We buy equipment for a cooperative of sign-making workshops. Our members need a large-format filament 3D printer that makes the walls of lit sign letters, which they now bend and glue by hand.

1. Print over 800 x 800 mm, to a height of 85 mm.
2. Use two colours of 1.75 mm filament in one letter, and change between them without the operator. Carry two standard 1 kg spools (200 mm across, 66 mm wide, 52 mm bore). Give light and sound when one runs out.
3. Travel at 200 mm/s in both horizontal directions, and lay at least 25 mm³ of PLA a second.
4. Repeat a horizontal position within 0.1 mm.
5. Heat the nozzle to 260 °C. Heat the print surface from 20 to 65 °C within 15 minutes.
6. The operator lifts the print surface out by hand, and levels it while it is in place.
7. The head must not sink when the power fails.
8. With spools, and at every position of its axes, the machine stays within a bench of 1500 x 1300 mm and a height of 750 mm. Benches are up to 5 mm out of level.
9. Four people carry it: 75 kg at most, without filament.
10. It runs from one 220 V, 10 A socket and draws at most 1800 W.
11. An emergency stop by the controls cuts all motors and heaters. Metal that mains could reach is earthed.
12. It works eight hours a day, indoors at 15 to 30 °C, among dust from sawn acrylic and aluminium.
13. Members tighten and replace worn drive parts themselves, with hand tools.
14. We expect to take 200 a year. The maker is a small machine builder with two fitters to a machine. It can't mill anything longer than 500 mm, and will take on one moulding tool at most.

**Design reasoning**

**What a letter wall asks for**

A wall 0.8 mm wide in 0.2 mm layers at 200 mm/s needs 0.8 x 0.2 x 200 = 32 mm³ of plastic a second, so I size the hot end for that rather than for 25. I estimate 1.5 kg for the head with its feeders, 1.7 kg for the cross carriage and Z column, and 6 kg for the beam. The long axis then moves 9.2 kg. At 2 m/s² that takes 18 N plus friction, and full speed is reached in 10 mm.

**Keep the bed still**

A bed that slides under a fixed bridge is simple, but an 880 mm plate with 800 mm of travel sweeps 1680 mm, and the bench is 1500. So the bed stands still and a gantry passes over it. For height I lift the 1.5 kg head, not the 16 kg bed. The beam's underside lies 108 mm above the glass, which clears an 85 mm letter.

**Long members that are only sawn and drilled**

The side members are 40 x 120 slotted aluminium profile, 1100 long, joined by four 40 x 40 cross members. Six M12 feet level 6 mm either way.

A pair of bought profile rails bears little misalignment and would want milled seats a metre long, which this maker can't cut. Instead I draw one aluminium extrusion, 40 x 38, with an open seat in each upper flank. A 6 mm hardened rod is laid into each seat and the lips are rolled shut. Two lengths of 950 carry the gantry, and one of 1055 is the beam. That is about 590 m a year, enough to justify the die. Milled carriages run on four grooved rollers each, two of them on eccentric spacers that take out play.

At mid-span the beam carries 3.2 kg over 1000 mm. With a second moment of about 105,000 mm⁴ it sags 31 x 1000³ / (48 x 69,000 x 105,000) = 0.09 mm, and about 0.05 more under its own 3 kg.

**One motor for two rails**

Two Y motors could lose step separately and twist the gantry. I use one, on the right module, and a 14 mm cross shaft to the left one. At full holding force the left belt takes 59 N, or 0.68 N m, and the 904 mm shaft lets it lag 0.02 mm. An 8 mm shaft would lag 0.22 mm, more than the whole allowance.

The motor is a 76 mm long NEMA 17 of 0.8 N m. At the driver's 2 A peak it holds 0.57 N m, and I count on half of that when running. Directly on a 24-tooth pulley it would give 25 N, which leaves 7 N for friction. A 20 : 48 belt reduction raises that to 59 N. It also brings a full step down from 0.36 to 0.15 mm, and full speed needs only 400 rpm. The X axis uses the same unit. Its ABS cover, 400 a year, takes the one moulding tool: 2.5 mm walls with 1° of draft, and vents that open along the pull.

The right module is the datum. The left gantry plate has slots that give 2 mm either way, so an error in rail spacing doesn't load the rollers, provided the rails are clamped parallel.

**A head that stays up**

A belt would let the head fall. A Tr8 x 2 screw has a lead angle of about 5°, below the friction angle of brass on steel, so it holds without current. One full step is 0.01 mm. The slider runs on a 12 mm profile rail inside an extruded channel. Z homes upward, away from the glass, and a touch probe then finds the surface.

**Two colours through one nozzle**

Two nozzles must be set to one height, and the idle one drags over the wall. I lead both filaments into one block, where two slanted ways meet in the nozzle's funnel. Each filament has about 34 mm of heated way. The price is a shared volume of about 40 mm³, so a colour change blends over at least 40 / 0.16 = 250 mm of a thin wall.

The stainless heat breaks have necks of 2.8 x 2 mm, 3 long. Each passes about 0.016 W/K, or 2.6 W at 210 °C. The PTFE tube ends 2 mm above the neck, in the cooled part, so 260 °C is allowed.

Feeders on the carriage would need tubes that absorb the Z stroke, so they ride on the head. Each gives 0.21 N m / 5.5 mm = 38 N on the filament.

**A large plate, hot and level**

The glass is 880 x 900 x 4, on a 3 mm aluminium spreader. Glass, spreader and mat store about 14 kJ/K, so 45 K takes 640 kJ. At 24 V, 1400 W would mean 58 A; a mains silicone mat needs 6.4 A and takes 7.6 minutes before losses.

The middle stands on a steel post. Eight M4 screws with springs of 82 N surround it, and hand wheels underneath move them 0.7 mm a turn with the glass on. Four spring clips hold the glass, and two notches let fingers under it.

**Sheet, turned and milled work**

At 200 a year, plates, trays and console are laser cut and bent, with no dedicated tools. Carriages, belt jaws, feeder bodies and levers are milled. Shafts, nozzle and heat breaks are turned. Motors, bearings, belts, chains and most electrics are bought; the controller board is made to our own layout.

**Mains, stop and moving cables**

The steel console at the front holds supply, relays and controller. The stop button, in its left end, drops two relays. One breaks both poles of the bed's mains, and the other cuts 24 V to motors and hot end. The controller must hold a transistor on in the same coil circuit, so it can drop them too.

One cable chain runs on a tray at the right, a second behind the beam. Both are rated to a 48 mm bend; the Y chain closes to 57 at the rear stop.

**Building and servicing**

1. Square the frame on its feet and fit the bed.
2. Build the belt modules on the bench, with the belt drawn through before the end blocks close them.
3. Clamp the right module, then fit cross shaft and left module.
4. Add the beam, the Z unit with its head, chains, console, and last the mast and rear panel.

Belt ends sit in toothed jaws, which an exposed M5 screw draws in by up to 3 mm each. Hot end leads unplug at a shelf behind the column.

**Check against the brief**

- Print volume: met. The nozzle's 800 x 800 stays at least 33 mm inside the glass; Z has 85 mm and a little over.
- Two colours, spools, run-out alarm: met, with two feeders, 98 mm spool arms and a lamp with buzzer. The blended stretch stays open: it must go into a waste wall, unless the buyer accepts it.
- 200 mm/s: met on calculated force; torque at 400 rpm to be tested.
- 25 mm³/s: sized for 32, to be tested.
- 0.1 mm repeatability: to be tested. There are no encoders, so a lost step goes unnoticed until the next homing.
- 260 °C nozzle: to be tested. Bed in 15 minutes: about 9 with losses, to be tested.
- Lift-out and levelling in place: met, though the hand wheels are reached through a gap of only 55 mm under the frame.
- Head holds without power: met. The thread slips only below a friction of 0.09, and greased brass on steel has about 0.15.
- Envelope: missed, by the free filament. The machine itself takes about 1320 x 1180 x 660 with spools, chains at full travel and feet raised. How high the free filament bows when the gantry runs back is to be tested. But from a front corner to the middle of the rear its path shrinks from 0.97 to 0.19 m. Some 0.8 m comes loose, and a loop of that, 800 / π = 250 mm across, on top of the 606 mm high sensors would reach 860 mm, over the 750 allowed. Each spool arm needs a light spring that winds the slack back, and slips while the spool pays out. Those 0.8 m are 1.6 turns of a full spool and 2.8 of an empty one, and the spring's torque, travel and slip have still to be worked out for both, and tried. The model that follows doesn't have these springs, and can't be released without them. Levelling: met, 6 mm.
- Mass: met, 65 kg estimated against 75.
- Power: met only at 220 V. 1400 W for the bed and 240 W at 24 V come to under 1700 W with losses, but mains 5% high lifts the mat to 1540 W and the sum over 1800. A mat of about 1200 W is needed, and would heat in about 11 minutes.
- Stop: met for what the two relays cut. The button is 800 mm from the screen, so the buyer has yet to say whether that is by the controls. Earthing: continuity to be tested. The console's right cap would rely on its screws alone, so like the left one it has an earth stud and a lead of its own, from the ninth way of the earth block.
- Duty and dust: to be tested. The pulley bearings are sealed, but the belt's groove is open on top. Aluminium dust conducts, and the console's fan draws air in at the slots and at the cable openings too. So a 5 mm filter mat sticks under the slots by its rim, where members peel it off and renew it, and the fitters press non-setting putty round the cables in both grommets (it isn't in the model yet). The drivers' cooling must be tested with both, at 30 °C.
- Service with hand tools: met for belts and for play in the rollers. The rollers' lock nuts lie under the gantry plates and the Z base, so 14 mm openings above the eccentric rollers let an 8 mm socket in, and play is taken out in place. A key holds the screw from below; under the X carriage the cable chain is pushed aside for it. At the right module's front opening, the beam's end stop is in the way and has to be unscrewed first. To change rollers, beam or Z unit must still come off. Pulley bearings are bonded to their shafts and need a puller; if members can't manage that, complete end blocks must be supplied as spares.
- Maker's limits: met, with one moulding tool and no milled piece over 225 mm, against 500. Volume: not shown. 200 a year is about four a week, and the fitters' hours for each have still to be worked out.

Three more points remain. Nothing cools the printed part, so small details must be printed slowly, below 25 mm³/s: the head needs a second fan, unless the buyer agrees to that. The beam's sag has to be matched by raising the bed's edges. At 65 °C the spreader carries its corner screws 0.6 mm outward, while they have 0.25 mm of play in the cross members, so they bend slightly at each heating. Those holes must be opened to 5.5 mm, for 0.75 mm of play, and the bed must be levelled hot.

design.py (build123d, millimetres) builds the pieces and their assembly, and ends with product, the parts list, where each made piece names the folder of its shop programs. Its other words: bodies: what moves as one, the first standing still; joins: how the copies of a body hold; joints: a tree, each at 0 in the pose drawn; stops: copies that meet at the end of a range; couples: gears, screws, belts and cables; springs: their two ends; cables: drawn only; order: each copy with the way it comes from, and how far; show: about six seconds of the product at work; slings: cloth or cord fast to two bodies; yearly: how many are made in a year; spec: the ratings, loads, sizes and flows of such a product; drives: what moves each axis; tools: tool points with their payload. Part 1 of 4:

FILE: design.py
"""K8 channel-letter printer, 800 x 800 x 85. +x runs from the console to the rear, +y to the machine's left."""

import math
from contextlib import contextmanager

from build123d import *


# Frame
FRAME_L, FRAME_W, FRAME_Z, CELL = 1100, 1040, 55, 40
SIDE_H = 3 * CELL
FRAME_TOP = FRAME_Z + SIDE_H
SIDE_Y = (FRAME_W - CELL) / 2
CROSS_L = FRAME_W - 2 * CELL
SLOT_Z = [FRAME_Z + CELL / 2 + k * CELL for k in range(3)]
BEARER_X = (60, 450, 840)
CROSS_X = (*BEARER_X, 1070)
SLOT_8 = dict(mouth=8.2, lip=4.5, wide=20.4, wall=8.1, depth=13.3, floor=10)
SLOT_6 = dict(mouth=6.2, lip=1.6, wide=11, wall=3.7, depth=6.1, floor=6.2)
BRACKET_LEG, BRACKET_W, BRACKET_T, BRACKET_HOLE = 38, 28, 4, 22
FOOT_X, FOOT_D, FOOT_RIM, FOOT_CONE = (88, 546, 1004), 100, 11, 26
FOOT_PLATE, FOOT_SCREWS, FOOT_STUD_TOP = (80, 26, 12), 56, 61  # the stud levels 6 either way
BAR_X, BAR_CELL = 1080, 20
BAR_TOP = FRAME_TOP + BAR_CELL
PANEL_T = 3
DECK_X, DECK_Z, DECK_LIP, DECK_DROP, DECK_SCREWS = (893, 965), 128, 18, 24, (912, 946)
LOOM_CLIP = dict(bore=14, reach=13.5, hole=4.4, width=12)

# Bed
BED_X, BED_L, BED_W, BED_TOP, GLASS_T = 450, 880, 900, 130, 4
SPREADER_T, MAT_T, FOAM_T, MAT_SIDE = 3, 1.5, 10, 840
MAT_LEADS, BED_EARTH = (-MAT_SIDE / 2, -70), (-431, -25)
SPREADER_Z = BED_TOP - GLASS_T - SPREADER_T
BED_POINT_Y = (-390, 0, 390)
BED_POINTS = [(x - BED_X, y) for x in BEARER_X for y in BED_POINT_Y]
ADJUSTERS = [p for p in BED_POINTS if p != (0, 0)]  # the middle stands on a post, and the rest is levelled to it
BED_GAP, BED_POST_D, BED_SCREW_CLEAR, FINGER_NOTCH_D = SPREADER_Z - FRAME_Z - CELL, 16, 4.5, 30
BED_SCREW_L, BED_SCREW_HEAD = 80, (7.5, 2.2)  # DIN 965 M4
HAND_WHEEL, HAND_WHEEL_HUB = (40, 8), (14, 4)
BED_SPRING = dict(wire=1.6, outer=12, active_coils=5, free_length=35, fitted_length=BED_GAP - 1)  # 82 N against 22 N of bed
GLASS_CLIP_X, GLASS_CLIP_W, GLASS_CLIP_T, GLASS_CLIP_CATCH = 300, 24, 0.5, (10.5, 16.5)

# Belt modules: x along the travel toward the drive, y across, z up from the profile's underside
RAIL_W, RAIL_H, RAIL_SLOT = 40, 38, 13
ROD_D, ROD_Y, ROD_Z = 6, 17.5, 29.5
OPEN_SEAT, ROLL_MARK, ROLL_MARK_OFF = 6.06, (1, 0.5), 3.9  # a rod's seat as extruded, and the grooves that roll its lips shut
GROOVE_W, GROOVE_Z, RAIL_VOID = 17, 29, (23, 8.5, 26.5)
RAIL_PORTS = [(y, z) for y in (-13.5, 13.5) for z in (4, 34.5)]
Y_RAIL_L, Y_RAIL_X = 950, 522
X_RAIL_L, X_RAIL_END = 1055, -540
BLOCK_L, BLOCK_W, BLOCK_H, NOSE_X, NOSE_Z, NOSE_R = 38, 44, 46, 35.5, 19.5, 14.5
BROW_W, BROW_Z = 35, (31, 42)  # the recess above the nose
AXIS_X, AXIS_Z, BLOCK_SEAT = 25, 23, 36
BLOCK_POCKET, RECESS_D, RECESS_Y = (19.4, 32, 39), 22, 17.5
BLOCK_TAPS = [(-17, -12), (-17, 17.5), (8, -12)]  # about the pulley's axis
PITCH, BELT_W, BELT_LAND, BELT_BACK, BELT_TOOTH = 3, 15, 0.38, 0.86, 1.15  # HTD 3M
AXIS_TEETH, WHEEL_TEETH, PINION_TEETH, SHORT_BELT_TEETH, SHORT_BELT_W = 24, 48, 20, 69, 9
AXIS_R, WHEEL_R, PINION_R = (n * PITCH / (2 * math.pi) for n in (AXIS_TEETH, WHEEL_TEETH, PINION_TEETH))
BELT_Z, IDLER_D = AXIS_Z + AXIS_R, 19.8
SHAFT_D, SHAFT_PLAY, SHAFT_END, SHAFT_OUT, CLIP_Z, FLAT = 8, 0.02, 20.5, 46, 18.6, 0.5
BEARING_SEAT = 15.99  # N7 for an F688
CLIP_GROOVE = 7.6, 0.9  # DIN 471
CROSS_SHAFT_D, COUPLING_D, COUPLING_L = 14, 25, 34
CROSS_SHAFT_L = 2 * (SIDE_Y - SHAFT_OUT) - 4
CAR_L, CAR_W, CAR_SKIRT, CAR_ROOF, CAR_TOP, CAR_CHANNEL = 96, 84, 24, 39.5, 55, 43
ROLLER_X, ROLLER_Y, ROLLER_W, ROLLER_SEAT, ECCENTRIC, SPANNER_WINDOW = 30, 28, 8, 44, 0.5, (28, 6.5)
CAR_HOLES = [(x, y) for x in (-37, 37) for y in (-14, 14)]
NUT_WAYS, NUT_WAY_D = [(x + ECCENTRIC, ROLLER_Y) for x in (-ROLLER_X, ROLLER_X)], 14  # a socket reaches the eccentric rollers' lock nuts through these
WEB_X, TAKE_UP, DRAW_Z, JAW_TOP, JAW_PLAY, JAW_R = 12, 3, 44, 49, 0.2, 3
JAW_X, JAW_Z, JAW_SLIT, FIRST_TOOTH = (WEB_X + TAKE_UP, 45), 30, (1.2, 25.5), 28
JAW_TEETH, TOOTH_HOLE_D, TOOTH_HOLE_Z = 6, 2.2, BELT_Z - BELT_LAND - 0.1
JAW_TOOTH_X = [FIRST_TOOTH + k * PITCH for k in range(JAW_TEETH)]
CLAMP_W, CLAMP_T, CLAMP_Z, CLAMP_SCREWS = 40, 3, (136, 195), 22
OUTER_CLAMP_X, INNER_CLAMP_X = (69, 530, 958), (140, 935)
STOP_W, STOP_POST, STOP_OUT, STOP_T, STOP_RELIEF, STOP_SCREWS, BUMPER_T, BUMPER_AT = 22, 6, 13, 5, 1, 11, 3, (7, 30.5)

# Reducer: z outward from the end block's side, y up from the pulley's axis
CENTRES = 50.72  # for the 207 belt
REDUCER_W, REDUCER_LOW, REDUCER_TOP, REDUCER_T, COVER_H, COVER_WALL = 62, -38, 85, 5, 23, 2.5
COVER_RIB, DRAFT, RIDGE = 1.5, 1, (56, 7)
COVER_SCREWS = [(-23.5, 77.5), (23.5, 77.5), (0, -31)]
PULLEY_Z, HUB_L, FLANGE_T, PULLEY_FACE = 3.5, 7.5, 1.2, 10.3
MOTOR_S, MOTOR_P, MOTOR_PILOT, LONG_MOTOR_L, SHORT_MOTOR_L = 42.3, 31, 22, 76, 40  # NEMA 17
MOTOR_HOLES = [(x * MOTOR_P / 2, y * MOTOR_P / 2) for x in (-1, 1) for y in (-1, 1)]

GANTRY_X, HEAD_Y, NOZZLE_Z = 529, 24, 205
TRAVEL, Z_TRAVEL, Y_FIRST = 800, 85, 120
OVERTRAVEL, Z_UNDER, Z_OVER = 7, 3, 5
GANTRY_PLATE_T = 8
BEAM_Z = FRAME_TOP + CAR_TOP + GANTRY_PLATE_T
LEFT_CAR_HOLES = [(x, y) for x, y in CAR_HOLES if x < 0 or y > 0]  # the X chain lies down where a fourth would stand
RIGHT_BEAM_SCREWS, LEFT_BEAM_SCREWS, RISER_SCREWS = (-25, 20), (-25, 5), [(54, -22), (54, -2)]

# Z unit: x and y from the X carriage's centre
BASE_Z, BASE_T, BASE_X = BEAM_Z + CAR_TOP, 10, (-46, 42)
COLUMN_X, COLUMN_W, COLUMN_L, COLUMN_WALL, COLUMN_BOSS = (-38, 5), 60, 176, 4, 9
COLUMN_Z = BASE_Z + BASE_T
COLUMN_PORTS = [(x, y * (COLUMN_W - COLUMN_BOSS) / 2) for x in (COLUMN_X[0] + COLUMN_BOSS / 2, COLUMN_X[1] - COLUMN_BOSS / 2) for y in (-1, 1)]
MOUNT_Z, MOUNT_T = COLUMN_Z + COLUMN_L, 8
SCREW_X, SCREW_L, SCREW_LEAD, BUFFER_X, BUFFER_H = -25, 181, 2, -41.5, 6
Z_RAIL_Z, Z_RAIL_L, Z_RAIL_HOLES, Z_RAIL_SCREWS = 391, 150, 25, (-2.5, -1.5, -0.5, 2.5)
SLIDER_X, SLIDER_W = (-48, -13), 40
SLIDER_H = COLUMN_L - 2 * BUFFER_H - Z_UNDER - Z_TRAVEL - Z_OVER
SLIDER_Z = COLUMN_Z + BUFFER_H + Z_UNDER + NOZZLE_Z - BED_TOP
SLIDER_TAPS = [(y, z) for y in (-14.5, 14.5) for z in (SLIDER_H - 7, SLIDER_H - 54)]
ARM_Y, ARM_Z, ARM_L, SHELF_FRONT, SHELF_T, SHELF_SCREWS = -14, 391, 65, 16, 3, (24, 58)
SHELF_Z = ARM_Z + BAR_CELL / 2
SOCKET_X, SOCKET_Y, SOCKET_HOLE = 22.5, {"heater": 16, "hot end thermistor": 30, "hot end fan": 44}, (6.4, 10)  # in the shelf

# Head: z up from the nozzle's tip
HEAD_T, HEAD_W, HEAD_LOW, HEAD_TAPER = 5, 72, 28, (48, 42)
HEAD_FRONT = SLIDER_X[0] - HEAD_T
SINK_X, SINK_W, SINK_Z, SINK_H, FAN_HOLES, SINK_SCREW_Z = (-20, 10), 30, 40, 42, 24, 77
FAN_Z, NOZZLE_X, SINK_FRONT = SINK_Z + SINK_W / 2, HEAD_FRONT - SINK_X[1], HEAD_FRONT - SINK_X[1] + SINK_X[0]
PLENUM, SLIT, SLITS_Z = (28, 2), (2, 15), [FAN_Z + (k - 2.5) * 3.2 for k in range(6)]
INLET_Y, BREAK_D, BREAK_TOP, BREAK_CHAMFER, TUBE_SEAT = 6, 6.96, 58, 0.8, 16
BREAK_BORE, BREAK_PILOT, REAMER_SHORT, NECK_D, NECK_L, BREAK_FLATS = 7, 6.8, 0.6, 2.8, 3, 5
PORT_THREAD, PORT_DEPTH, SPIGOT, MELT_D, MERGE_Y, FUNNEL_D = 5.5, 7, (4.7, 1.5), 2, 0.8, 3.7
HEATER_X, HEATER_W, HEATER_Z, HEATER_H, CARTRIDGE_AT = (-14, 6), 24, 6, 29, (-8.5, 16)
PROBE_X, PROBE_Y, PROBE_Z, PROBE_SCREWS, PROBE_T = -32, 27, 43, (54, 63), 2
HEAD_CLIP_AT, HEAD_CLIP = (29, 140), dict(bore=8, reach=9.5, hole=3.4, width=9)
FLAG_Y, FLAG_Z, FLAG_T = (22, 39), (48, 104), 4
Z_HOME_Z = BED_TOP + Z_TRAVEL + FLAG_Z[1]  # Z homes upward, away from the glass

# Feeders: they ride on the head. In a feeder, z runs along the motor's shaft, y toward the spool and x outward
FEEDER_AT, FEEDER_TILT, FEEDER_T, FEEDER_WALL_Y = (-30, 60, 263), 45, 3, 32.5
FEEDER_FLANGE_Z, FEEDER_SCREWS = (207, 240), [(27.5, 215), (27.5, 234)]
FEEDER_FLOOR, FEEDER_TOP, FILAMENT_X, FILAMENT_Z = 6, 21, -6.3, 13.5
FEED_WHEEL_D, FEED_WHEEL_Z, IDLER_X, SPRING_X = 11, (10.5, 23), -11.6, 11
PIVOT = (-MOTOR_P / 2, MOTOR_P / 2)
LEVER_Y, LEVER_END, OUTLET_Y, STOP_TOP = (9, 17.5), 36, -10, 11
LEVER_OPEN, OPEN_STOP, OUTLET_MOUTH, GUIDE_FLARE = 5.5, (32, 5), 5.5, (4, 5.5)
FEEDER_SPRING = dict(wire=1.0, outer=7, active_coils=9, free_length=29, fitted_length=LEVER_Y[0] - OUTLET_Y + 4)

# Cable chains and trays
CHAIN_W, CHAIN_H, CHAIN_PITCH, CHAIN_WALL, CHAIN_SCREWS = 44, 20, 34, 3.5, 20
TRAY_T = 1.5
Y_TRAY_X, Y_TRAY_OUT, Y_TRAY_Z, Y_TRAY_LIP, Y_TRAY_SCREWS = (1, 995), 90, 95, 16, [15 + 240 * k for k in range(5)]
Y_CHAIN = dict(start=60, lower=21, bend=7, upper=6, rise=164)  # links in each run, and between the runs' middles
Y_CHAIN_Y = -576  # at the rear stop only the end link lies straight on top, and the bend closes to a radius of 57
X_TRAY_Y, X_TRAY_OUT, X_TRAY_LIP, X_TRAY_SCREWS = (-415, 430), 56, 18, (-395, -125, 145, 410)
X_CHAIN = dict(start=-385, lower=20, bend=7, upper=8, rise=164.5)
X_CHAIN_X = 50
RISER_T, TRAY_CORNER = 4, 6
TIE_W, TIE_T, TIE_LOOP, TIE_SLOT = 4.8, 1.2, (27, 18.6), (3, 6)  # a tie holds the cables at each end of each chain
TIE_SPAN, TIE_OFF, TIE_IN, RISER_TIE_Y = TIE_LOOP[0] + TIE_T, 12, 7, -548

# Console
CONSOLE_D, CONSOLE_TOP, CONSOLE_FLAT, CONSOLE_KNEE, SHEET_T, LIP, CAP_FLANGE = 135, 178, 76, 116, 1.2, 18, 12
CONSOLE_SCREWS, CAP_SCREWS, CAP_SCREW_Y = (-480, -160, 160, 480), (-105, -30), FRAME_W / 2 - 7.5
SCREEN_Y, SCREEN_WINDOW, SCREEN_STUDS, BUTTON_Y = -280, (106, 60), (116, 56), 440
OUTLET_AT, OUTLET = (-52, 105), (18, 30)
SUPPLY_AT = (-67, 220)
SSR_AT, SSR_PLATE, MAINS_RELAY_AT, MOTOR_RELAY_AT, RELAY_HOLES = (-60, -70), (100, 110, 3), (-60, 20), (-60, -175), 47.6
EARTH_AT, COVER_EARTH_Y, CAP_EARTH_AT, FRAME_EARTH_AT = (-90, 440), 360, (-28, 152), (SIDE_Y, SLOT_Z[1])
RELAY_H, RELAY_TABS, RELAY_POLES, RELAY_RIB = 34, {"coil": -12, "out": 2, "in": 12}, 18, (-5, 12)
TERMINALS = {"Live block": (-26, 4, 405), "Neutral block": (-44, 4, 405), "Earth block": (-62, 9, 402)}  # where each lies across the floor, its ways, and where it lies along the console
TERMINAL_PITCH, TERMINAL_W, TERMINAL_H, TERMINAL_EAR = 6, 14, 20, 7
BOARD_AT, BOARD, BOARD_T, STANDOFF_H = (-66, -310), (170, 100), 1.6, 8
BOARD_HOLES = [(u, v) for u in (-80, 0, 80) for v in (-45, 45)]
PLUGS = {  # on the board
    "X motor": (-64, 44), "Y motor": (-40, 44), "right feeder": (-16, 44), "left feeder": (16, 44), "Z motor": (40, 44),
    "X home": (-69, -44), "Z home": (-57, -44), "probe": (-42, -44), "hot end thermistor": (-28, -44), "hot end fan": (-18, -44),
    "Y home": (11, -44), "right filament": (21.5, -44), "left filament": (30.5, -44), "beacon": (39.5, -44), "stop button": (48.5, -44), "bed thermistor": (58, -44), "console fan": (68, -44),
    "heater": (-77, -5), "driver fan": (-79, 8), "supply": (77, 30), "motor relay": (77, 10), "mains relay": (78, -4), "bed relay": (78, -13.5), "screen": (78, -28),
}
MOTORS, DRIVER_V = list(PLUGS)[:5], 23  # each driver lies behind its motor's plug
DRIVER_FAN_AT, FAN_FOOT, FAN_FOOT_SCREWS, AIR_IN_AT = (BOARD_AT[0] - DRIVER_V, -412, 80), 18, 24, (-80, -470)
AIR_FILTER = (92, 70, 5)
LOOM_AT, GLAND_AT, GLAND_WAYS = (-462, 103), (-70, 109), 2.9  # through the console's wall
INLET_AT, CONSOLE_FAN_AT, CARD_AT = (-92, 100), (-40, 100), (-70, 132)
STOP_BUTTON_AT, STOP_BUTTON_DEEP, STOP_BUTTON_TRAVEL = (-62, 156), 28, 4  # in the left cap, at the operator's hand

# Mast
MAST, MAST_WALL, MAST_TOP, MAST_FOOT, MAST_SCREWS = (40, 30), 2, 590, (46, 84, 5), 62
MAST_Z = BAR_TOP + MAST_FOOT[2]
SPOOL_ARM_Z, SPOOL_ARM_D, SPOOL_ARM_L = 563, 32, 98
SPOOL_Y, SPOOL_D, SPOOL_W, SPOOL_BORE, DRUM_D, WOUND_D = 64, 200, 66, 52, 90, 160
SPOOLS_AT = (-60, 72)  # where they lie on their arms
SENSOR_X, SENSOR, SENSOR_HOLES, MAST_CAP_T = -118, (36, 24, 18), 24, 4
MAST_HOLE, MAST_HOLE_Z, MAST_HOLE_X = 12, 20, -10  # for the sensors' cables
BEACON_AT, BEACON_D, BEACON_H = (BAR_X + BAR_CELL / 2, 80), 46, 32

X, Y, Z, ORIGIN = Vector(1, 0, 0), Vector(0, 1, 0), Vector(0, 0, 1), Vector(0, 0, 0)
BOTH = (-1, 1)
ABOVE, BELOW = (Align.CENTER, Align.CENTER, Align.MIN), (Align.CENTER, Align.CENTER, Align.MAX)
THREAD_PITCH = {3: 0.5, 4: 0.7, 5: 0.8, 6: 1, 8: 1.25, 12: 1.75}
TAP_DRILL = {3: 2.5, 4: 3.3, 5: 4.2, 6: 5, 8: 6.8, 12: 10.2}
PILOT, TAPPING_CLEAR = 2.2, 3.2  # for 2.9 tapping screws


# ---------------------------------------------------------------- features

def at(point, axis=Z, across=None):
    """A place whose z points along axis and whose x along across."""
    return Plane(origin=point, z_dir=axis, x_dir=across).location


def grid(along, across, centre=(0, 0)):
    return [(centre[0] + i * along / 2, centre[1] + j * across / 2) for i in BOTH for j in BOTH]


def level(points, z):
    return [(x, y, z) for x, y in points]


def slab(xs, ys, zs, mode=Mode.ADD):
    with Locations((min(xs), min(ys), min(zs))):
        Box(*(abs(b - a) for a, b in (xs, ys, zs)), align=Align.MIN, mode=mode)


def patch(xs, ys, radius=0, mode=Mode.ADD):
    with Locations((sum(xs) / 2, sum(ys) / 2)):
        size = abs(xs[1] - xs[0]), abs(ys[1] - ys[0])
        RectangleRounded(*size, radius, mode=mode) if radius else Rectangle(*size, mode=mode)


def boss(points, axis, d, height):
    with Locations(*[at(p, axis) for p in points]):
        Cylinder(d / 2, height, align=ABOVE)


def drill(points, axis, d, depth):
    """Holes from points on a face that looks along axis."""
    with Locations(*[at(p, axis) for p in points]):
        Cylinder(d / 2, depth, align=BELOW, mode=Mode.SUBTRACT)


def tap(points, axis, d, depth):
    """Blind tapped holes, drilled three pitches deeper."""
    drill(points, axis, d, depth)
    drill(points, axis, TAP_DRILL[d], depth + 3 * THREAD_PITCH[d])


def lead_in(points, axis, d, size=0.4):
    """A chamfer on the mouth of each bore."""
    with Locations(*[at(p, axis) for p in points]):
        Cone(d / 2, d / 2 + size, size, align=BELOW, mode=Mode.SUBTRACT)


def countersink(points, axis, d, depth, head=None):
    """Clearance holes for countersunk screws: ISO 10642, unless a head is given."""
    clear, head = {4: 4.5, 5: 5.5}[d], head or 2.24 * d
    drill(points, axis, clear, depth)
    with Locations(*[at(p, axis) for p in points]):
        Cone(clear / 2, head / 2, (head - clear) / 2, align=BELOW, mode=Mode.SUBTRACT)


def turned(*outline):
    """The half section of a round piece, as (radius, z)."""
    with BuildSketch(Plane.XZ) as half:
        Polygon(*outline, align=None)
    return half.sketch


def beside(points, gap):
    """The line that runs gap to the left of points."""
    points = [Vector(p) for p in points]
    lefts = [Z.cross(b - a).normalized() for a, b in zip(points, points[1:])]
    return [p + (a + b) * (gap / (1 + a.dot(b))) for p, a, b in zip(points, lefts[:1] + lefts, lefts + lefts[-1:])]


def round_off(part, axis, z, radius):
    """Rounds the corners of a sheet's flange that looks along axis and ends at z."""
    fillet([e for e in part.edges().filter_by(axis) if abs(e.center().Z - z) < 0.01], radius)


def bent(plane, points, thick, radius=None):
    """The section of a bent sheet that lies to the left of points."""
    radius, points, other = radius or thick, [Vector(p) for p in points], beside(points, thick)
    with BuildSketch() as section:
        with BuildLine():
            Polyline(*points, *other[::-1], close=True)
        make_face()
        for k in range(1, len(points) - 1):
            turns_left = (points[k] - points[k - 1]).cross(points[k + 1] - points[k]).Z > 0
            for corner, outside in ((points[k], turns_left), (other[k], not turns_left)):
                fillet(section.vertices().sort_by_distance(corner)[0], radius + thick * outside)
    return plane * section.sketch


def flange(start, end, way, length, thick):
    """A square flange on the edge start-end of a sheet's outer face. It stands along way, on the left as seen from its tip."""
    start, end = Vector(start), Vector(end)
    along = (end - start).normalized()
    section = bent(Plane(origin=start, x_dir=Vector(way).cross(along), z_dir=along), [(-thick, 0), (2 * thick, 0), (2 * thick, length)], thick)
    extrude(section, amount=(end - start).length, dir=along)


def cut_slots(places, mouth, lip, wide, wall, depth, floor):
    """T-slots at (x, y, angle); at angle 0 the face looks along +y."""
    half = [(mouth / 2, 0), (mouth / 2, -lip), (wide / 2, -lip), (wide / 2, -wall), (floor / 2, -depth)]
    with Locations(*[Location((x, y), angle) for x, y, angle in places]):
        Polygon(*[(-x, y) for x, y in half], *half[::-1], align=None, mode=Mode.SUBTRACT)


def slotted_section(cells, cell):
    """A slotted profile of so many cells along y: 40 with slot 8, or 20 with slot 6."""
    centres, half = [(k - (cells - 1) / 2) * cell for k in range(cells)], cell / 2
    slot, core, void = (SLOT_8, TAP_DRILL[8], [(5, 13.3), (10.5, 7.8), (18, 7.8)]) if cell == CELL else (SLOT_6, TAP_DRILL[5], [(2.9, 6), (6.2, 2.7), (8.2, 2.7)])
    with BuildSketch() as section:
        RectangleRounded(cell, cells * cell, cell / 20)
        cut_slots([(s * half, c, -90 * s) for c in centres for s in BOTH] + [(0, cells * half, 0), (0, -cells * half, 180)], **slot)
        with Locations(*[(0, c) for c in centres]):
            Circle(core / 2, mode=Mode.SUBTRACT)
        for c in centres[1:]:
            side = [(x, -y) for x, y in void] + void[::-1]
            with Locations((0, c - half)):
                Polygon(*side, *[(-x, -y) for x, y in side], align=None, mode=Mode.SUBTRACT)
        if cell == CELL:
            with Locations(*grid(cell - 9.8, cells * cell - 9.8)):
                RectangleRounded(5.8, 5.8, 1, mode=Mode.SUBTRACT)
    return section.sketch


# ---------------------------------------------------------------- frame and bed

def make_side_member():
    with BuildPart() as member:
        extrude(Plane.YZ * slotted_section(3, CELL), amount=FRAME_L, dir=X)
        for x, way in ((0, -X), (FRAME_L, X)):
            drill([(x, 0, s * CELL) for s in BOTH], way, 8, 17)  # M8 for console and rear panel
        drill([ORIGIN], -X, 8, 17)  # the frame's earth point, left bare
        drill([(x, 0, -SIDE_H / 2) for x in FOOT_X], -Z, 13, SLOT_8["wall"])  # room for the feet's studs
    return member.part


def make_cross_member():
    with BuildPart() as member:
        extrude(Plane.XZ * slotted_section(1, CELL), amount=CROSS_L / 2, both=True)
        drill([(0, y, CELL / 2) for y in BED_POINT_Y], Z, BED_SCREW_CLEAR, CELL)  # they guide the bed's screws
    return member.part


def make_rear_bar():
    with BuildPart() as bar:
        extrude(Plane(origin=ORIGIN, x_dir=Z, z_dir=Y) * slotted_section(2, BAR_CELL), amount=FRAME_W / 2, both=True)
        drill(level(grid(BAR_CELL, 2 * SIDE_Y), BAR_CELL / 2), Z, 5.5, BAR_CELL)
    return bar.part


def make_corner_bracket():
    with BuildPart() as bracket:
        with BuildSketch():
            Polygon((0, 0), (BRACKET_LEG, 0), (BRACKET_LEG, BRACKET_T), (BRACKET_T, BRACKET_LEG), (0, BRACKET_LEG), align=None)
        extrude(amount=BRACKET_W / 2, both=True)
        slab((BRACKET_T, BRACKET_LEG), (BRACKET_T, BRACKET_LEG), (3 - BRACKET_W / 2, BRACKET_W / 2 - 3), Mode.SUBTRACT)
        drill([(BRACKET_HOLE, BRACKET_T, 0)], Y, 5.5, BRACKET_T)
        drill([(BRACKET_T, BRACKET_HOLE, 0)], X, 5.5, BRACKET_T)
    return bracket.part


def make_foot_plate():
    length, width, thick = FOOT_PLATE
    with BuildPart() as plate:
        with BuildSketch():
            RectangleRounded(length, width, 6)
        extrude(amount=thick)
        drill([(0, 0, thick)], Z, 12, thick)
        drill([(s * FOOT_SCREWS / 2, 0, thick) for s in BOTH], Z, 5.5, thick)
    return plate.part


def make_levelling_foot():
    r = FOOT_D / 2
    with BuildPart() as foot:
        revolve(turned((0, 0), (r - 1, 0), (r, 1), (r, FOOT_RIM - 1), (r - 1, FOOT_RIM), (r - 5, FOOT_RIM), (9, FOOT_CONE), (6, FOOT_CONE), (6, FOOT_STUD_TOP), (0, FOOT_STUD_TOP)), Axis.Z)
    return foot.part


def make_rear_panel():
    with BuildPart() as panel:
        with BuildSketch():
            RectangleRounded(FRAME_W, SIDE_H, 2)
        extrude(amount=PANEL_T)
        drill(level(grid(2 * SIDE_Y, 2 * CELL), PANEL_T), Z, 10, PANEL_T)
    return panel.part


def make_rear_deck():
    (front, rear), end = DECK_X, CROSS_L / 2 - 2 * SHEET_T
    with BuildPart() as deck:
        extrude(bent(Plane.XZ, [(rear, -DECK_LIP), (rear, 0), (front, 0), (front, -DECK_LIP)], SHEET_T), amount=end - 2, both=True)
        slab((front + 5, rear - 5), (-end, end), (-SHEET_T, 0))
        for s in BOTH:
            ends = [(front + 5, s * end, 0), (rear - 5, s * end, 0)][::-s]
            flange(*ends, -Z, DECK_DROP, SHEET_T)
            drill([(x, s * CROSS_L / 2, SLOT_Z[1] - DECK_Z) for x in DECK_SCREWS], Y * s, 5.5, SHEET_T)
        with BuildSketch():
            with Locations(((front + rear) / 2, 0)), GridLocations(12, 0, 3, 1):
                SlotOverall(70, 4, rotation=90)
        extrude(amount=-SHEET_T, mode=Mode.SUBTRACT)
    return deck.part


def make_spreader():
    with BuildPart() as plate:
        with BuildSketch():
            RectangleRounded(BED_L, BED_W, 12)
            with Locations(*grid(2 * GLASS_CLIP_X, BED_W - sum(GLASS_CLIP_CATCH))):  # the clips catch in these
                RectangleRounded(GLASS_CLIP_W + 1, GLASS_CLIP_CATCH[1] - GLASS_CLIP_CATCH[0], 0.5, mode=Mode.SUBTRACT)
            with Locations(*[(0, s * BED_W / 2) for s in BOTH]):  # a finger lifts the glass here
                Circle(FINGER_NOTCH_D / 2, mode=Mode.SUBTRACT)
        extrude(amount=SPREADER_T)
        countersink(level([(0, 0), BED_EARTH], SPREADER_T), Z, 4, SPREADER_T)
        countersink(level(ADJUSTERS, SPREADER_T), Z, 4, SPREADER_T, 4 + 2 * BED_SCREW_HEAD[1])
    return plate.part


def make_glass():
    with BuildPart() as glass:
        with BuildSketch():
            RectangleRounded(BED_L, BED_W, 12)
        extrude(amount=GLASS_T)
    return glass.part


def bed_layer(thick, leads):
    x, y = MAT_LEADS
    with BuildPart() as layer:
        with BuildSketch():
            RectangleRounded(MAT_SIDE, MAT_SIDE, 10)
        extrude(amount=-thick)
        drill(level(BED_POINTS, 0), Z, 22, thick)
        slab((x, x + 30), (y - 20, y + 20), (0, -FOAM_T), leads)  # the patch where the leads enter
    return layer.part


def make_heater_mat():
    return bed_layer(MAT_T, Mode.ADD)


def make_insulation():
    return bed_layer(FOAM_T, Mode.SUBTRACT)


def make_glass_clip():
    t, top, (near, far), pinch = GLASS_CLIP_T, GLASS_T + SPREADER_T + GLASS_CLIP_T, GLASS_CLIP_CATCH, 0.6
    catch = [(0.3 - far, -t - 0.6), (-near - 2.4, 1.1 - t), (-near - 0.4, -t)]
    with BuildPart() as clip:  # y outward from the glass's edge; the upper leg springs on the glass, and so keeps the catch in its slot
        extrude(bent(Plane.YZ, [*catch, (2.5, -t), (2.5, top), (-7, top - pinch), (-9.5, top + 0.4)], t, 4 * t), amount=GLASS_CLIP_W / 2, both=True)
    return clip.part


def coil(outer, wire, fitted_length, **_):
    with BuildPart() as spring:
        Cylinder(outer / 2, fitted_length, align=ABOVE)
        drill([(0, 0, fitted_length)], Z, outer - 2 * wire, fitted_length)
    return spring.part


def make_bed_spring():
    return coil(**BED_SPRING)


def make_bed_post():
    with BuildPart() as post:
        Cylinder(BED_POST_D / 2, BED_GAP, align=ABOVE)
        chamfer(post.edges().filter_by(GeomType.CIRCLE), 0.4)
        drill([(0, 0, BED_GAP)], Z, BED_SCREW_CLEAR, BED_GAP)
    return post.part


def make_hand_wheel():
    (d, thick), (hub, high) = HAND_WHEEL, HAND_WHEEL_HUB
    with BuildPart() as wheel:  # its hub bears on z = 0
        with BuildSketch(Plane.XY.offset(high)):
            Circle(d / 2)
            with PolarLocations(d / 2 + 1.5, 12):
                Circle(3.5, mode=Mode.SUBTRACT)
        extrude(amount=thick)
        boss([ORIGIN], Z, hub, high)
        drill([ORIGIN], -Z, 4, high + thick)
    return wheel.part


# ---------------------------------------------------------------- belt modules

def rail_section(rolled):
    """As extruded, a rod drops into each flank; a wheel then rolls a groove above and below it, which shuts the lips."""
    half, flank = RAIL_W / 2, ROD_Y + 1.2
    side = [(half, 0), (half, 23), (flank, 24.3), (flank, RAIL_H), (GROOVE_W / 2, RAIL_H), (GROOVE_W / 2, GROOVE_Z)]
    with BuildSketch() as section:
        Polygon(*side, *[(-y, z) for y, z in side[::-1]], align=None)
        fillet([v for v in section.vertices() if v.Y in (0, RAIL_H, GROOVE_Z)], 0.8)
        cut_slots([(half, RAIL_SLOT, -90), (-half, RAIL_SLOT, 90), (0, 0, 180)], **SLOT_6)
        patch((-RAIL_VOID[0] / 2, RAIL_VOID[0] / 2), RAIL_VOID[1:], 1.5, Mode.SUBTRACT)
        wide, deep = ROLL_MARK
        for s in BOTH:
            with Locations(Location((s * ROD_Y, ROD_Z), 90 - 90 * s)):
                if rolled:
                    Circle(ROD_D / 2, mode=Mode.SUBTRACT)
                    with Locations(*[(flank - ROD_Y, k * ROLL_MARK_OFF) for k in BOTH]):
                        Polygon((0, wide / 2), (-deep, 0), (0, -wide / 2), align=None, mode=Mode.SUBTRACT)
                else:
                    Circle(OPEN_SEAT / 2, mode=Mode.SUBTRACT)
                    patch((0, ROD_D), (-OPEN_SEAT / 2, OPEN_SEAT / 2), mode=Mode.SUBTRACT)
    return section.sketch


def module_profile(length, rolled=True):
    with BuildPart() as profile:
        extrude(Plane.YZ * rail_section(rolled), amount=length / 2, both=True)
        for s in BOTH:
            tap([(s * length / 2, y, z) for y, z in RAIL_PORTS], X * s, 3, 11)
    return profile.part


def make_y_profile():
    return module_profile(Y_RAIL_L)


def make_x_profile():
    return module_profile(X_RAIL_L)


def guide_rod(length):
    with BuildPart() as rod:
        Cylinder(ROD_D / 2, length - 0.2)
    return rod.part


def make_y_guide_rod():
    return guide_rod(Y_RAIL_L)


def make_x_guide_rod():
    return guide_rod(X_RAIL_L)


def block_section():
    with BuildSketch() as section:
        patch((0, BLOCK_L), (0, BLOCK_H), 1.5)
        with Locations((NOSE_X, NOSE_Z)):
            Circle(NOSE_R)
    return section.sketch


def make_end_block():
    wide, high, deep = BLOCK_POCKET
    with BuildPart() as block:
        extrude(Plane.XZ * block_section(), amount=BLOCK_W / 2, both=True)
        with BuildSketch(Plane.YZ):
            patch((-wide / 2, wide / 2), (AXIS_Z - high / 2, AXIS_Z + high / 2), 5.2)
        extrude(amount=deep, mode=Mode.SUBTRACT)
        for s in BOTH:
            drill([(AXIS_X, s * BLOCK_W / 2, AXIS_Z)], Y * s, RECESS_D, BLOCK_W / 2 - RECESS_Y)
            lead_in([(AXIS_X, s * BLOCK_W / 2, AXIS_Z)], Y * s, RECESS_D)
            drill([(AXIS_X, s * RECESS_Y, AXIS_Z)], Y * s, BEARING_SEAT, RECESS_Y)
            lead_in([(AXIS_X, s * RECESS_Y, AXIS_Z)], Y * s, BEARING_SEAT, 0.3)
            tap([(AXIS_X + x, s * BLOCK_W / 2, AXIS_Z + z) for x, z in BLOCK_TAPS], Y * s, 3, 6)
        drill([(0, y, z) for y, z in RAIL_PORTS], -X, 3.4, BLOCK_SEAT)
        drill([(NOSE_X + NOSE_R, y, z) for y, z in RAIL_PORTS[::2]], X, 5.8, NOSE_X + NOSE_R - BLOCK_SEAT)
        with BuildSketch(Plane.YZ.offset(BLOCK_SEAT)):  # it seats the upper screws, and opens on the belt
            patch((-BROW_W / 2, BROW_W / 2), BROW_Z, 2.7)
        extrude(amount=NOSE_R, mode=Mode.SUBTRACT)
    return block.part


def make_bore_plug():
    r, deep = RECESS_D / 2, BLOCK_W / 2 - RECESS_Y
    with BuildPart() as plug:  # a barb round its skirt grips the bore
        revolve(turned((r - 1.2, 0), (r - 0.4, 0), (r + 0.3, 1.6), (r + 0.15, 1.6), (r + 0.15, deep - 0.5), (r - 0.5, deep), (0, deep), (0, deep - 1), (r - 1.2, deep - 1)), Axis.Z)
    return plug.part


def make_flanged_bearing_outer():
    with BuildPart() as ring:  # F688, with the flange's underside on z = 0
        revolve(turned((5.35, -3.6), (7.2, -3.6), (7.2, -3.9), (7.7, -3.9), (8, -3.6), (8, 0), (9, 0), (9, 1.1), (7.2, 1.1), (7.2, 0.8), (5.35, 0.8)), Axis.Z)
    return ring.part


def make_flanged_bearing_inner():
    with BuildPart() as ring:
        revolve(turned((4, -3.9), (5.3, -3.9), (5.3, 1.1), (4, 1.1)), Axis.Z)
    return ring.part


def make_circlip():
    with BuildPart() as ring:  # DIN 471 8 x 0.8
        with BuildSketch():
            with Locations((0, 0.3)):
                Circle(5)
            patch((-3.3, 3.3), (-7, -2.3))
            Circle(7, mode=Mode.INTERSECT)
            Circle(3.8, mode=Mode.SUBTRACT)
            patch((-0.9, 0.9), (-8, 0), mode=Mode.SUBTRACT)
            with Locations((-2.1, -5.4), (2.1, -5.4)):
                Circle(0.6, mode=Mode.SUBTRACT)
        extrude(amount=0.8)
    return ring.part


def shaft_flats(low, high):
    return [(-5, 5)] + [(s * (BLOCK_W / 2 + 2), s * end) for s, end in zip(BOTH, (low, high)) if end == SHAFT_OUT]


def pulley_shaft(low, high):
    """A shaft with two DIN 471 grooves, and flats for the set screws of whatever it drives."""
    r, root, outer = (SHAFT_D - SHAFT_PLAY) / 2, CLIP_GROOVE[0] / 2, CLIP_Z + CLIP_GROOVE[1]
    with BuildPart() as shaft:
        revolve(turned((0, -low), (r - 0.4, -low), (r, 0.4 - low), (r, -outer), (root, -outer), (root, -CLIP_Z), (r, -CLIP_Z),
                       (r, CLIP_Z), (root, CLIP_Z), (root, outer), (r, outer), (r, high - 0.4), (r - 0.4, high), (0, high)), Axis.Z)
        for span in shaft_flats(low, high):
            slab((SHAFT_D / 2 - FLAT, r), (-r, r), span, Mode.SUBTRACT)
    return shaft.part


def make_idler_shaft():
    return pulley_shaft(SHAFT_END, SHAFT_END)


def make_stub_shaft():
    return pulley_shaft(SHAFT_END, SHAFT_OUT)


def make_drive_shaft():
    return pulley_shaft(SHAFT_OUT, SHAFT_OUT)


def make_cross_shaft():
    with BuildPart() as shaft:
        Cylinder(CROSS_SHAFT_D / 2, CROSS_SHAFT_L)
        chamfer(shaft.edges().filter_by(GeomType.CIRCLE), 0.8)
    return shaft.part


def make_coupling():
    with BuildPart() as coupling:  # the 14 bore looks along +z
        Cylinder(COUPLING_D / 2, COUPLING_L)
        chamfer(coupling.edges().filter_by(GeomType.CIRCLE), 0.6)
        drill([(0, 0, COUPLING_L / 2)], Z, CROSS_SHAFT_D, COUPLING_L / 2 - 1)
        drill([(0, 0, COUPLING_L / 2)], Z, SHAFT_D, COUPLING_L)
        drill([(COUPLING_D / 2, 0, s * 10) for s in BOTH], X, 4, COUPLING_D / 2)
    return coupling.part


def pulley_teeth(plane, teeth):
    r = teeth * PITCH / (2 * math.pi) - BELT_LAND
    with BuildSketch(plane) as rim:
        Circle(r)
        with PolarLocations(r, teeth):
            Polygon((0.2, 1.05), (-1.28, 0.75), (-1.28, -0.75), (0.2, -1.05), align=None, mode=Mode.SUBTRACT)
    return rim.sketch


def belt_pulley(rim):
    face = BELT_W + 1
    with BuildPart() as pulley:
        extrude(rim, amount=face / 2, both=True)
        for s in BOTH:
            boss([(0, 0, s * face / 2)], Z * s, 26, 0.8)
        drill([(0, 0, face)], Z, SHAFT_D, 2 * face)
        drill([(AXIS_R, 0, 0)], X, 4, AXIS_R)
    return pulley.part


def make_axis_pulley():
    return belt_pulley(pulley_teeth(Plane.XY, AXIS_TEETH))


def make_idler_pulley():
    with BuildSketch() as rim:
        Circle(IDLER_D / 2)
    return belt_pulley(rim.sketch)


def hub_pulley(teeth, hub, bore):
    top = HUB_L + FLANGE_T + PULLEY_FACE
    with BuildPart() as pulley:
        extrude(pulley_teeth(Plane.XY.offset(HUB_L + FLANGE_T), teeth), amount=PULLEY_FACE, dir=Z)
        boss([(0, 0, HUB_L), (0, 0, top)], Z, round(teeth * PITCH / math.pi) + 4, FLANGE_T)
        boss([ORIGIN], Z, hub, HUB_L)
        drill([(0, 0, top + FLANGE_T)], Z, bore, top + FLANGE_T)
        drill([(hub / 2, 0, HUB_L / 2)], X, 4, hub / 2)
    return pulley.part


def make_reduction_wheel():
    return hub_pulley(WHEEL_TEETH, 20, SHAFT_D)


def make_motor_pulley():
    return hub_pulley(PINION_TEETH, 15, 5)


def belt_point(r1, r2, centres, s, out):
    """The point that lies s along the pitch line, clockwise from where the upper run leaves the first pulley, and out from it."""
    lean = math.asin((r1 - r2) / centres)
    run, wrap = centres * math.cos(lean), r2 * (math.pi - 2 * lean)
    s %= 2 * run + wrap + r1 * (math.pi + 2 * lean)
    if s < run:
        x, r, turn, along = 0, r1, lean, s
    elif s < 2 * run + wrap:
        x, r, turn, along = centres, r2, lean + min(s - run, wrap) / r2, max(s - run - wrap, 0)
    else:
        x, r, turn, along = 0, r1, math.pi - lean + (s - 2 * run - wrap) / r1, 0
    return x + (r + out) * math.sin(turn) + along * math.cos(turn), (r + out) * math.cos(turn) - along * math.sin(turn)


def belt_section(r1, r2, centres, first, teeth, tail=0):
    """The side of a toothed belt. With a tail it is open in its upper run, and ends so far past its last teeth."""
    tooth = [(-0.9, -BELT_LAND), (-0.6, -BELT_LAND - BELT_TOOTH), (0.6, -BELT_LAND - BELT_TOOTH), (0.9, -BELT_LAND)]
    inside = [belt_point(r1, r2, centres, first + k * PITCH + s, out) for k in range(teeth) for s, out in tooth]
    (x1, y1), (x2, y2) = (belt_point(r1, r2, centres, s, BELT_BACK) for s in (0, math.sqrt(centres**2 - (r1 - r2) ** 2)))
    back = [Edge.make_three_point_arc((x2, y2), (centres + r2 + BELT_BACK, 0), (x2, -y2)), Edge.make_line((x2, -y2), (x1, -y1)),
            Edge.make_three_point_arc((x1, -y1), (-r1 - BELT_BACK, 0), (x1, y1))]
    if not tail:
        return Face(Wire([Edge.make_line((x1, y1), (x2, y2)), *back]), [Wire.make_polygon(inside)])
    start, end = first - tail, inside[-1][0] - 0.9 + tail
    run = Wire.make_polygon([(x2, y2), (start, y1), (start, r1 - BELT_LAND), *inside, (end, r1 - BELT_LAND), (end, y1), (x1, y1)], close=False)
    return Face(Wire([*run.edges(), *back]))


def axis_belt(length, carriage):
    """An open belt from the idler at the origin; its ends lie in the carriage's jaws."""
    centres = length + 2 * AXIS_X
    teeth = round((2 * centres - 2 * FIRST_TOOTH) / PITCH) + AXIS_TEETH + 1
    with BuildPart() as belt:
        extrude(belt_section(AXIS_R, AXIS_R, centres, centres / 2 + carriage + FIRST_TOOTH, teeth, 2), amount=BELT_W, dir=Z, clean=False)
    return belt.part


def make_y_belt():
    return axis_belt(Y_RAIL_L, GANTRY_X - Y_RAIL_X)


def make_x_belt():
    return axis_belt(X_RAIL_L, X_RAIL_END + X_RAIL_L / 2 - HEAD_Y)


BELT_LEAN = math.asin((WHEEL_R - PINION_R) / CENTRES)


def make_reduction_belt():
    with BuildPart() as belt:
        extrude(belt_section(WHEEL_R, PINION_R, CENTRES, -BELT_LEAN * WHEEL_R, SHORT_BELT_TEETH), amount=SHORT_BELT_W, dir=Z)
    return belt.part


def make_carriage():
    way = BELT_W / 2 + JAW_PLAY
    with BuildPart() as carriage:
        with BuildSketch(Plane.XY.offset(CAR_SKIRT)):
            RectangleRounded(CAR_L, CAR_W, 3)
        extrude(amount=CAR_TOP - CAR_SKIRT)
        with BuildSketch(Plane.XY.offset(CAR_SKIRT)):
            Rectangle(CAR_L, CAR_CHANNEL)
            with GridLocations(2 * ROLLER_X, 0, 2, 1):
                SlotCenterToCenter(2 * ROLLER_Y, 21, rotation=90)
        extrude(amount=CAR_ROOF - CAR_SKIRT, mode=Mode.SUBTRACT)
        with BuildSketch(Plane.XY.offset(CAR_ROOF)):  # the belt's jaws slide in from the ends, and are drawn toward the web between them
            for s in BOTH:
                patch((s * WEB_X, s * CAR_L), (-way, way), JAW_R + JAW_PLAY)
        extrude(amount=JAW_TOP + JAW_PLAY - CAR_ROOF, mode=Mode.SUBTRACT)
        drill([(WEB_X, 0, DRAW_Z)], X, 5, 2 * WEB_X)
        with BuildSketch(Plane.XZ.offset(-CAR_W / 2)):  # a spanner reaches the eccentrics through these
            with Locations(*[(s * ROLLER_X, CAR_ROOF - SPANNER_WINDOW[1] / 2) for s in BOTH]):
                RectangleRounded(*SPANNER_WINDOW, 2.7)
        extrude(amount=CAR_W / 2 - ROLLER_Y, mode=Mode.SUBTRACT)
        fixed, eccentric = [(s * ROLLER_X, -ROLLER_Y) for s in BOTH], [(s * ROLLER_X + ECCENTRIC, ROLLER_Y) for s in BOTH]
        drill(level(fixed + eccentric, CAR_TOP), Z, 13.5, CAR_TOP - ROLLER_SEAT)
        drill(level(fixed, ROLLER_SEAT), Z, 5.1, ROLLER_SEAT - CAR_ROOF)
        drill(level(eccentric, ROLLER_SEAT), Z, 6.2, ROLLER_SEAT - CAR_ROOF)
        drill(level(eccentric, CAR_ROOF), -Z, 7.1, 2.3)
        lead_in(level(eccentric, CAR_ROOF), -Z, 7.1)
        drill(level(CAR_HOLES, CAR_TOP), Z, 5, CAR_TOP - CAR_ROOF)
    return carriage.part


def make_belt_jaw():
    land, across, (slit, end) = BELT_Z - BELT_LAND, (-BELT_W / 2, BELT_W / 2), JAW_SLIT
    with BuildPart() as jaw:  # the belt is pushed in from the side: its back is tight in the slit, and six teeth lock in the holes
        with BuildSketch(Plane.XY.offset(JAW_Z)) as plan:
            patch(JAW_X, across)
            fillet(plan.vertices().group_by(Axis.X)[0], JAW_R)
        extrude(amount=JAW_TOP - JAW_Z)
        drill([(x, BELT_W / 2, TOOTH_HOLE_Z) for x in JAW_TOOTH_X], Y, TOOTH_HOLE_D, BELT_W)
        slab((end, JAW_X[1]), across, (land, land + slit), Mode.SUBTRACT)
        drill([(JAW_X[1], 0, DRAW_Z)], X, 5.5, JAW_X[1] - JAW_X[0])
    return jaw.part


def make_track_roller_outer():
    reach = ROLLER_Y - ROD_Y
    with BuildPart() as ring:
        revolve(turned((4.85, -3.5), (8.5, -3.5), (8.5, 3.5), (4.85, 3.5)), Axis.Z)
        Torus(reach + 0.05, ROD_D / 2 + 0.05, mode=Mode.SUBTRACT)
    return ring.part


def make_track_roller_inner():
    return sleeve(5, 9.6, ROLLER_W)


def make_eccentric_spacer():
    high = CAR_ROOF - ROD_Z - ROLLER_W / 2
    with BuildPart() as spacer:
        with BuildSketch():
            RegularPolygon(5, 6, major_radius=False)
        extrude(amount=high)
        boss([(ECCENTRIC, 0, high)], Z, 7.05, 2)
        drill([ORIGIN], -Z, 5.05, high + 2)
    return spacer.part


def make_clamp_plate():
    with BuildPart() as plate:
        with BuildSketch():
            patch((-CLAMP_W / 2, CLAMP_W / 2), CLAMP_Z, 3)
        extrude(amount=CLAMP_T)
        drill([(s * CLAMP_SCREWS / 2, z, CLAMP_T) for s in BOTH for z in (SLOT_Z[2], FRAME_TOP + RAIL_SLOT)], Z, 5.5, CLAMP_T)
    return plate.part


def make_end_stop():
    side = [(0, 4), (STOP_T, 4), (STOP_T, 19), (STOP_OUT, 19), (STOP_OUT, 36), (STOP_RELIEF, 36), (STOP_RELIEF, 23), (0, 23)]
    with BuildPart() as stop:  # y outward from the profile's side; the relief clears the guide rod
        with BuildSketch(Plane.YZ):
            Polygon(*side, align=None)
        extrude(amount=STOP_W / 2, both=True)
        with BuildSketch(Plane.XZ):  # the carriage passes over the foot, up to a narrow post
            for s in BOTH:
                patch((s * STOP_POST / 2, s * STOP_W), (22, RAIL_H + 4), 3.2)
        extrude(amount=-STOP_OUT, mode=Mode.SUBTRACT)
        drill([(s * STOP_SCREWS / 2, STOP_T, RAIL_SLOT) for s in BOTH], Y, 5.3, STOP_T)
    return stop.part


def make_home_switch():
    with BuildPart() as switch:  # it lies on z = 0 and senses toward +y
        slab((-12, 12), (-4, 8), (0, 9))
        drill([(0, 0, 9)], Z, 3.2, 9)
        drill([(0, 0, 9)], Z, 6.2, 4)
    return switch.part


def reducer_outline(inset=0):
    r = REDUCER_W / 2 - inset
    with BuildSketch() as outline:
        patch((-r, r), (REDUCER_LOW + REDUCER_W / 2, REDUCER_TOP - inset))
        fillet(outline.vertices().group_by(Axis.Y)[-1], 7 - inset)
        with Locations((0, REDUCER_LOW + REDUCER_W / 2)):
            Circle(r)
    return outline.sketch

def make_reducer_plate():
    with BuildPart() as plate:
        with BuildSketch():
            add(reducer_outline())
            patch((-RIDGE[0] / 2, RIDGE[0] / 2), (CENTRES, REDUCER_TOP + RIDGE[1]), 2)  # it stands above the cover
            Circle(RECESS_D / 2, mode=Mode.SUBTRACT)
            with Locations((0, CENTRES)):  # the motor slides up to tension the belt
                SlotCenterToCenter(2, MOTOR_PILOT + 0.4, rotation=90, mode=Mode.SUBTRACT)
                with Locations(*MOTOR_HOLES):
                    SlotCenterToCenter(2, 3.6, rotation=90, mode=Mode.SUBTRACT)
        extrude(amount=REDUCER_T)
        drill(level(BLOCK_TAPS, REDUCER_T), Z, 3.4, REDUCER_T)
        drill(level(COVER_SCREWS, REDUCER_T), Z, 3, REDUCER_T)
    return plate.part


def cover_skin():
    """The reducer cover's outside, without ribs, with the wells for its screws."""
    with BuildPart() as skin:
        extrude(reducer_outline(COVER_RIB), amount=COVER_H, taper=DRAFT)
        fillet(skin.faces().sort_by(Axis.Z)[-1].edges(), 0.9)
        with Locations(*level(COVER_SCREWS, COVER_WALL)):
            Cone(3.05, 3.3, COVER_H - COVER_WALL, align=ABOVE, mode=Mode.SUBTRACT)
    return skin.part


def make_reducer_cover():
    with BuildPart() as hollow:
        extrude(reducer_outline(COVER_RIB + COVER_WALL), amount=COVER_H - COVER_WALL, taper=DRAFT)
        with Locations(*COVER_SCREWS):
            Cone(4.7, 5.1, COVER_H, align=ABOVE, mode=Mode.SUBTRACT)
        fillet(hollow.faces().sort_by(Axis.Z)[-1].edges(), 0.7)
    with BuildPart() as cover:
        add(cover_skin())
        extrude(reducer_outline(), amount=2)
        with BuildSketch(Plane.XY.offset(2)):  # ribs round the rim
            with Locations((0, 34)), GridLocations(REDUCER_W - 3, 9, 2, 10):
                Rectangle(3, 2.2)
            with Locations((0, REDUCER_TOP - COVER_RIB)), GridLocations(9, 0, 5, 1):
                Rectangle(2.2, 3)
        extrude(amount=COVER_H - 3, taper=0.6)
        add(hollow.part, mode=Mode.SUBTRACT)
        with BuildSketch(Plane.XY.offset(COVER_H)):  # vents that trace the pulleys and the belt
            with PolarLocations(15, 8, 22.5):
                SlotOverall(14, 4.5)
            for s in BOTH:
                for low, high in (((22, 20), (14.5, CENTRES)), ((12, 25), (7, CENTRES - 9))):
                    SlotArc(Edge.make_line((s * low[0], low[1]), (s * high[0], high[1])), 3)
            SlotArc(Edge.make_line((0, 26), (0, CENTRES - 12)), 3)
            with Locations((0, CENTRES)):
                SlotArc(Edge.make_circle(14, start_angle=25, end_angle=155), 3)
                SlotArc(Edge.make_circle(7, start_angle=-35, end_angle=215), 2.5)
                Circle(2)
            Circle(2.5)
        extrude(amount=-COVER_WALL, mode=Mode.SUBTRACT)
        drill(level(COVER_SCREWS, COVER_WALL), Z, 3.4, COVER_WALL)
    return cover.part


def gantry_plate(xs, ys):
    with BuildSketch() as plate:
        patch(xs, ys, 4)
        for x, y in NUT_WAYS:  # they are open to the plate's edge
            with Locations((x, y)):
                Circle(NUT_WAY_D / 2, mode=Mode.SUBTRACT)
            patch((x - NUT_WAY_D / 2, x + NUT_WAY_D / 2), (y, ys[1] + 1), mode=Mode.SUBTRACT)
    return plate.sketch


def make_right_gantry_plate():
    with BuildPart() as plate:
        extrude(gantry_plate((-CAR_L / 2, 62), (-35, 35)), amount=GANTRY_PLATE_T)
        drill(level(CAR_HOLES, GANTRY_PLATE_T), Z, 5.5, GANTRY_PLATE_T)
        countersink([(0, y, 0) for y in RIGHT_BEAM_SCREWS], -Z, 5, GANTRY_PLATE_T)
        drill(level(RISER_SCREWS, GANTRY_PLATE_T), Z, 4, GANTRY_PLATE_T)
    return plate.part


def make_left_gantry_plate():
    with BuildPart() as plate:
        extrude(gantry_plate((-CAR_L / 2, CAR_L / 2), (-35, 35)), amount=GANTRY_PLATE_T)
        with BuildSketch():  # slots take up the error in the rails' spacing
            with Locations(*LEFT_CAR_HOLES):
                SlotCenterToCenter(3, 6, rotation=90)
        extrude(amount=GANTRY_PLATE_T, mode=Mode.SUBTRACT)
        countersink([(0, y, 0) for y in LEFT_BEAM_SCREWS], -Z, 5, GANTRY_PLATE_T)
    return plate.part


# ---------------------------------------------------------------- motors

def motor_length(top, length):
    with BuildSketch(Plane.XY.offset(top)) as square:
        Rectangle(MOTOR_S, MOTOR_S)
        chamfer(square.vertices(), 4.5)
    extrude(square.sketch, amount=length, dir=-Z)


def motor_case(length, laminations, shaft):
    """A NEMA 17 with its face on z = 0 and its socket at -y; a black stack of laminations is a part of its own."""
    with BuildPart() as case:
        motor_length(0, 8 if laminations else length - 9)
        motor_length(9 - length, 9)
        boss([ORIGIN], Z, MOTOR_PILOT, 2)
        drill([(0, 0, 2)], Z, shaft + 0.1, 9)
        drill(level(MOTOR_HOLES, 0), Z, 3, 5.5)
        drill(level(MOTOR_HOLES, -length), -Z, 5.6, 1.2)
        slab((-8, 8), (-MOTOR_S / 2, 5 - MOTOR_S / 2), (2 - length, 7 - length), Mode.SUBTRACT)
    return case.part


def make_axis_motor():
    return motor_case(LONG_MOTOR_L, False, 5)


def make_feeder_motor():
    return motor_case(SHORT_MOTOR_L, True, 5)


def make_z_motor():
    return motor_case(SHORT_MOTOR_L, True, 8)


def make_stator():
    with BuildPart() as stator:
        motor_length(-8, SHORT_MOTOR_L - 17)
    return stator.part


def make_motor_shaft():
    with BuildPart() as shaft:
        revolve(turned((0, -6.9), (2.5, -6.9), (2.5, 23.7), (2.2, 24), (0, 24)), Axis.Z)
        slab((2, 3), (-3, 3), (4, 24), Mode.SUBTRACT)
    return shaft.part


def make_lead_screw():
    with BuildPart() as screw:
        revolve(turned((0, -6.9), (4, -6.9), (4, SCREW_L - 0.8), (3.2, SCREW_L), (0, SCREW_L)), Axis.Z)
    return screw.part


def make_lead_nut():
    with BuildPart() as nut:  # the flange bears on z = 0
        revolve(turned((4.05, -10), (5.1, -10), (5.1, 0), (11, 0), (11, 3.5), (5.1, 3.5), (5.1, 5), (4.05, 5)), Axis.Z)
        drill([(0, -8, 3.5), (0, 8, 3.5), (-8, 0, 3.5), (8, 0, 3.5)], Z, 3.5, 3.5)
    return nut.part


# ---------------------------------------------------------------- Z unit

def column_section():
    (front, rear), half = COLUMN_X, COLUMN_W / 2
    with BuildSketch() as section:
        patch(COLUMN_X, (-half, half), 2.5)
        patch((front - 2, 0), (COLUMN_BOSS - half, half - COLUMN_BOSS), 1, Mode.SUBTRACT)
        patch((front + COLUMN_BOSS, rear - COLUMN_BOSS), (COLUMN_WALL - half, half - COLUMN_WALL), 1.5, Mode.SUBTRACT)
    return section.sketch


def feeder_place(side):
    """Where the face of the right (-1) or left (1) feeder's motor lies on the head."""
    tilt = math.radians(FEEDER_TILT)
    return at((FEEDER_AT[0], side * FEEDER_AT[1], FEEDER_AT[2]), (-math.sin(tilt), 0, math.cos(tilt)), -Y)


def make_z_column():
    with BuildPart() as column:
        extrude(column_section(), amount=COLUMN_L)
        tap(level(COLUMN_PORTS, COLUMN_L), Z, 4, 10)
        tap(level(COLUMN_PORTS, 0), -Z, 4, 12)
        drill([(COLUMN_X[1], 0, Z_RAIL_Z - COLUMN_Z + k * Z_RAIL_HOLES) for k in Z_RAIL_SCREWS], X, 3, COLUMN_X[1])
        drill([(COLUMN_PORTS[0][0], COLUMN_W / 2, Z_HOME_Z - COLUMN_Z)], Y, 3, COLUMN_BOSS)
        countersink([(0, ARM_Y, ARM_Z - COLUMN_Z)], -X, 5, COLUMN_X[1])
    return column.part


def make_z_base():
    with BuildPart() as base:
        with BuildSketch():
            patch(BASE_X, (-CAR_L / 2, CAR_L / 2), 5)
            patch((-CAR_W, -CAR_W / 2), (FLAG_Y[0] - 4, CAR_L), 2, Mode.SUBTRACT)  # the flag passes here
        extrude(amount=BASE_T)
        drill([(y, x, BASE_T) for x, y in CAR_HOLES], Z, 5.5, BASE_T)
        drill([(y, -x, BASE_T) for x, y in NUT_WAYS], Z, NUT_WAY_D, BASE_T)
        countersink(level(COLUMN_PORTS, 0), -Z, 4, BASE_T)
        drill([(BUFFER_X, 0, BASE_T)], Z, 4, BASE_T)
    return base.part


def make_z_motor_mount():
    with BuildPart() as mount:
        with BuildSketch():
            patch((SLIDER_X[0] + 1, COLUMN_X[1]), (-COLUMN_W / 2, COLUMN_W / 2), 2.5)
        extrude(amount=MOUNT_T)
        drill([(SCREW_X, 0, MOUNT_T)], Z, MOTOR_PILOT + 0.25, MOUNT_T)
        drill([(SCREW_X + x, y, MOUNT_T) for x, y in MOTOR_HOLES], Z, 3.4, MOUNT_T)
        drill(level(COLUMN_PORTS, MOUNT_T), Z, 4.5, MOUNT_T)
        drill([(BUFFER_X, 0, MOUNT_T)], Z, 4, MOUNT_T)
    return mount.part
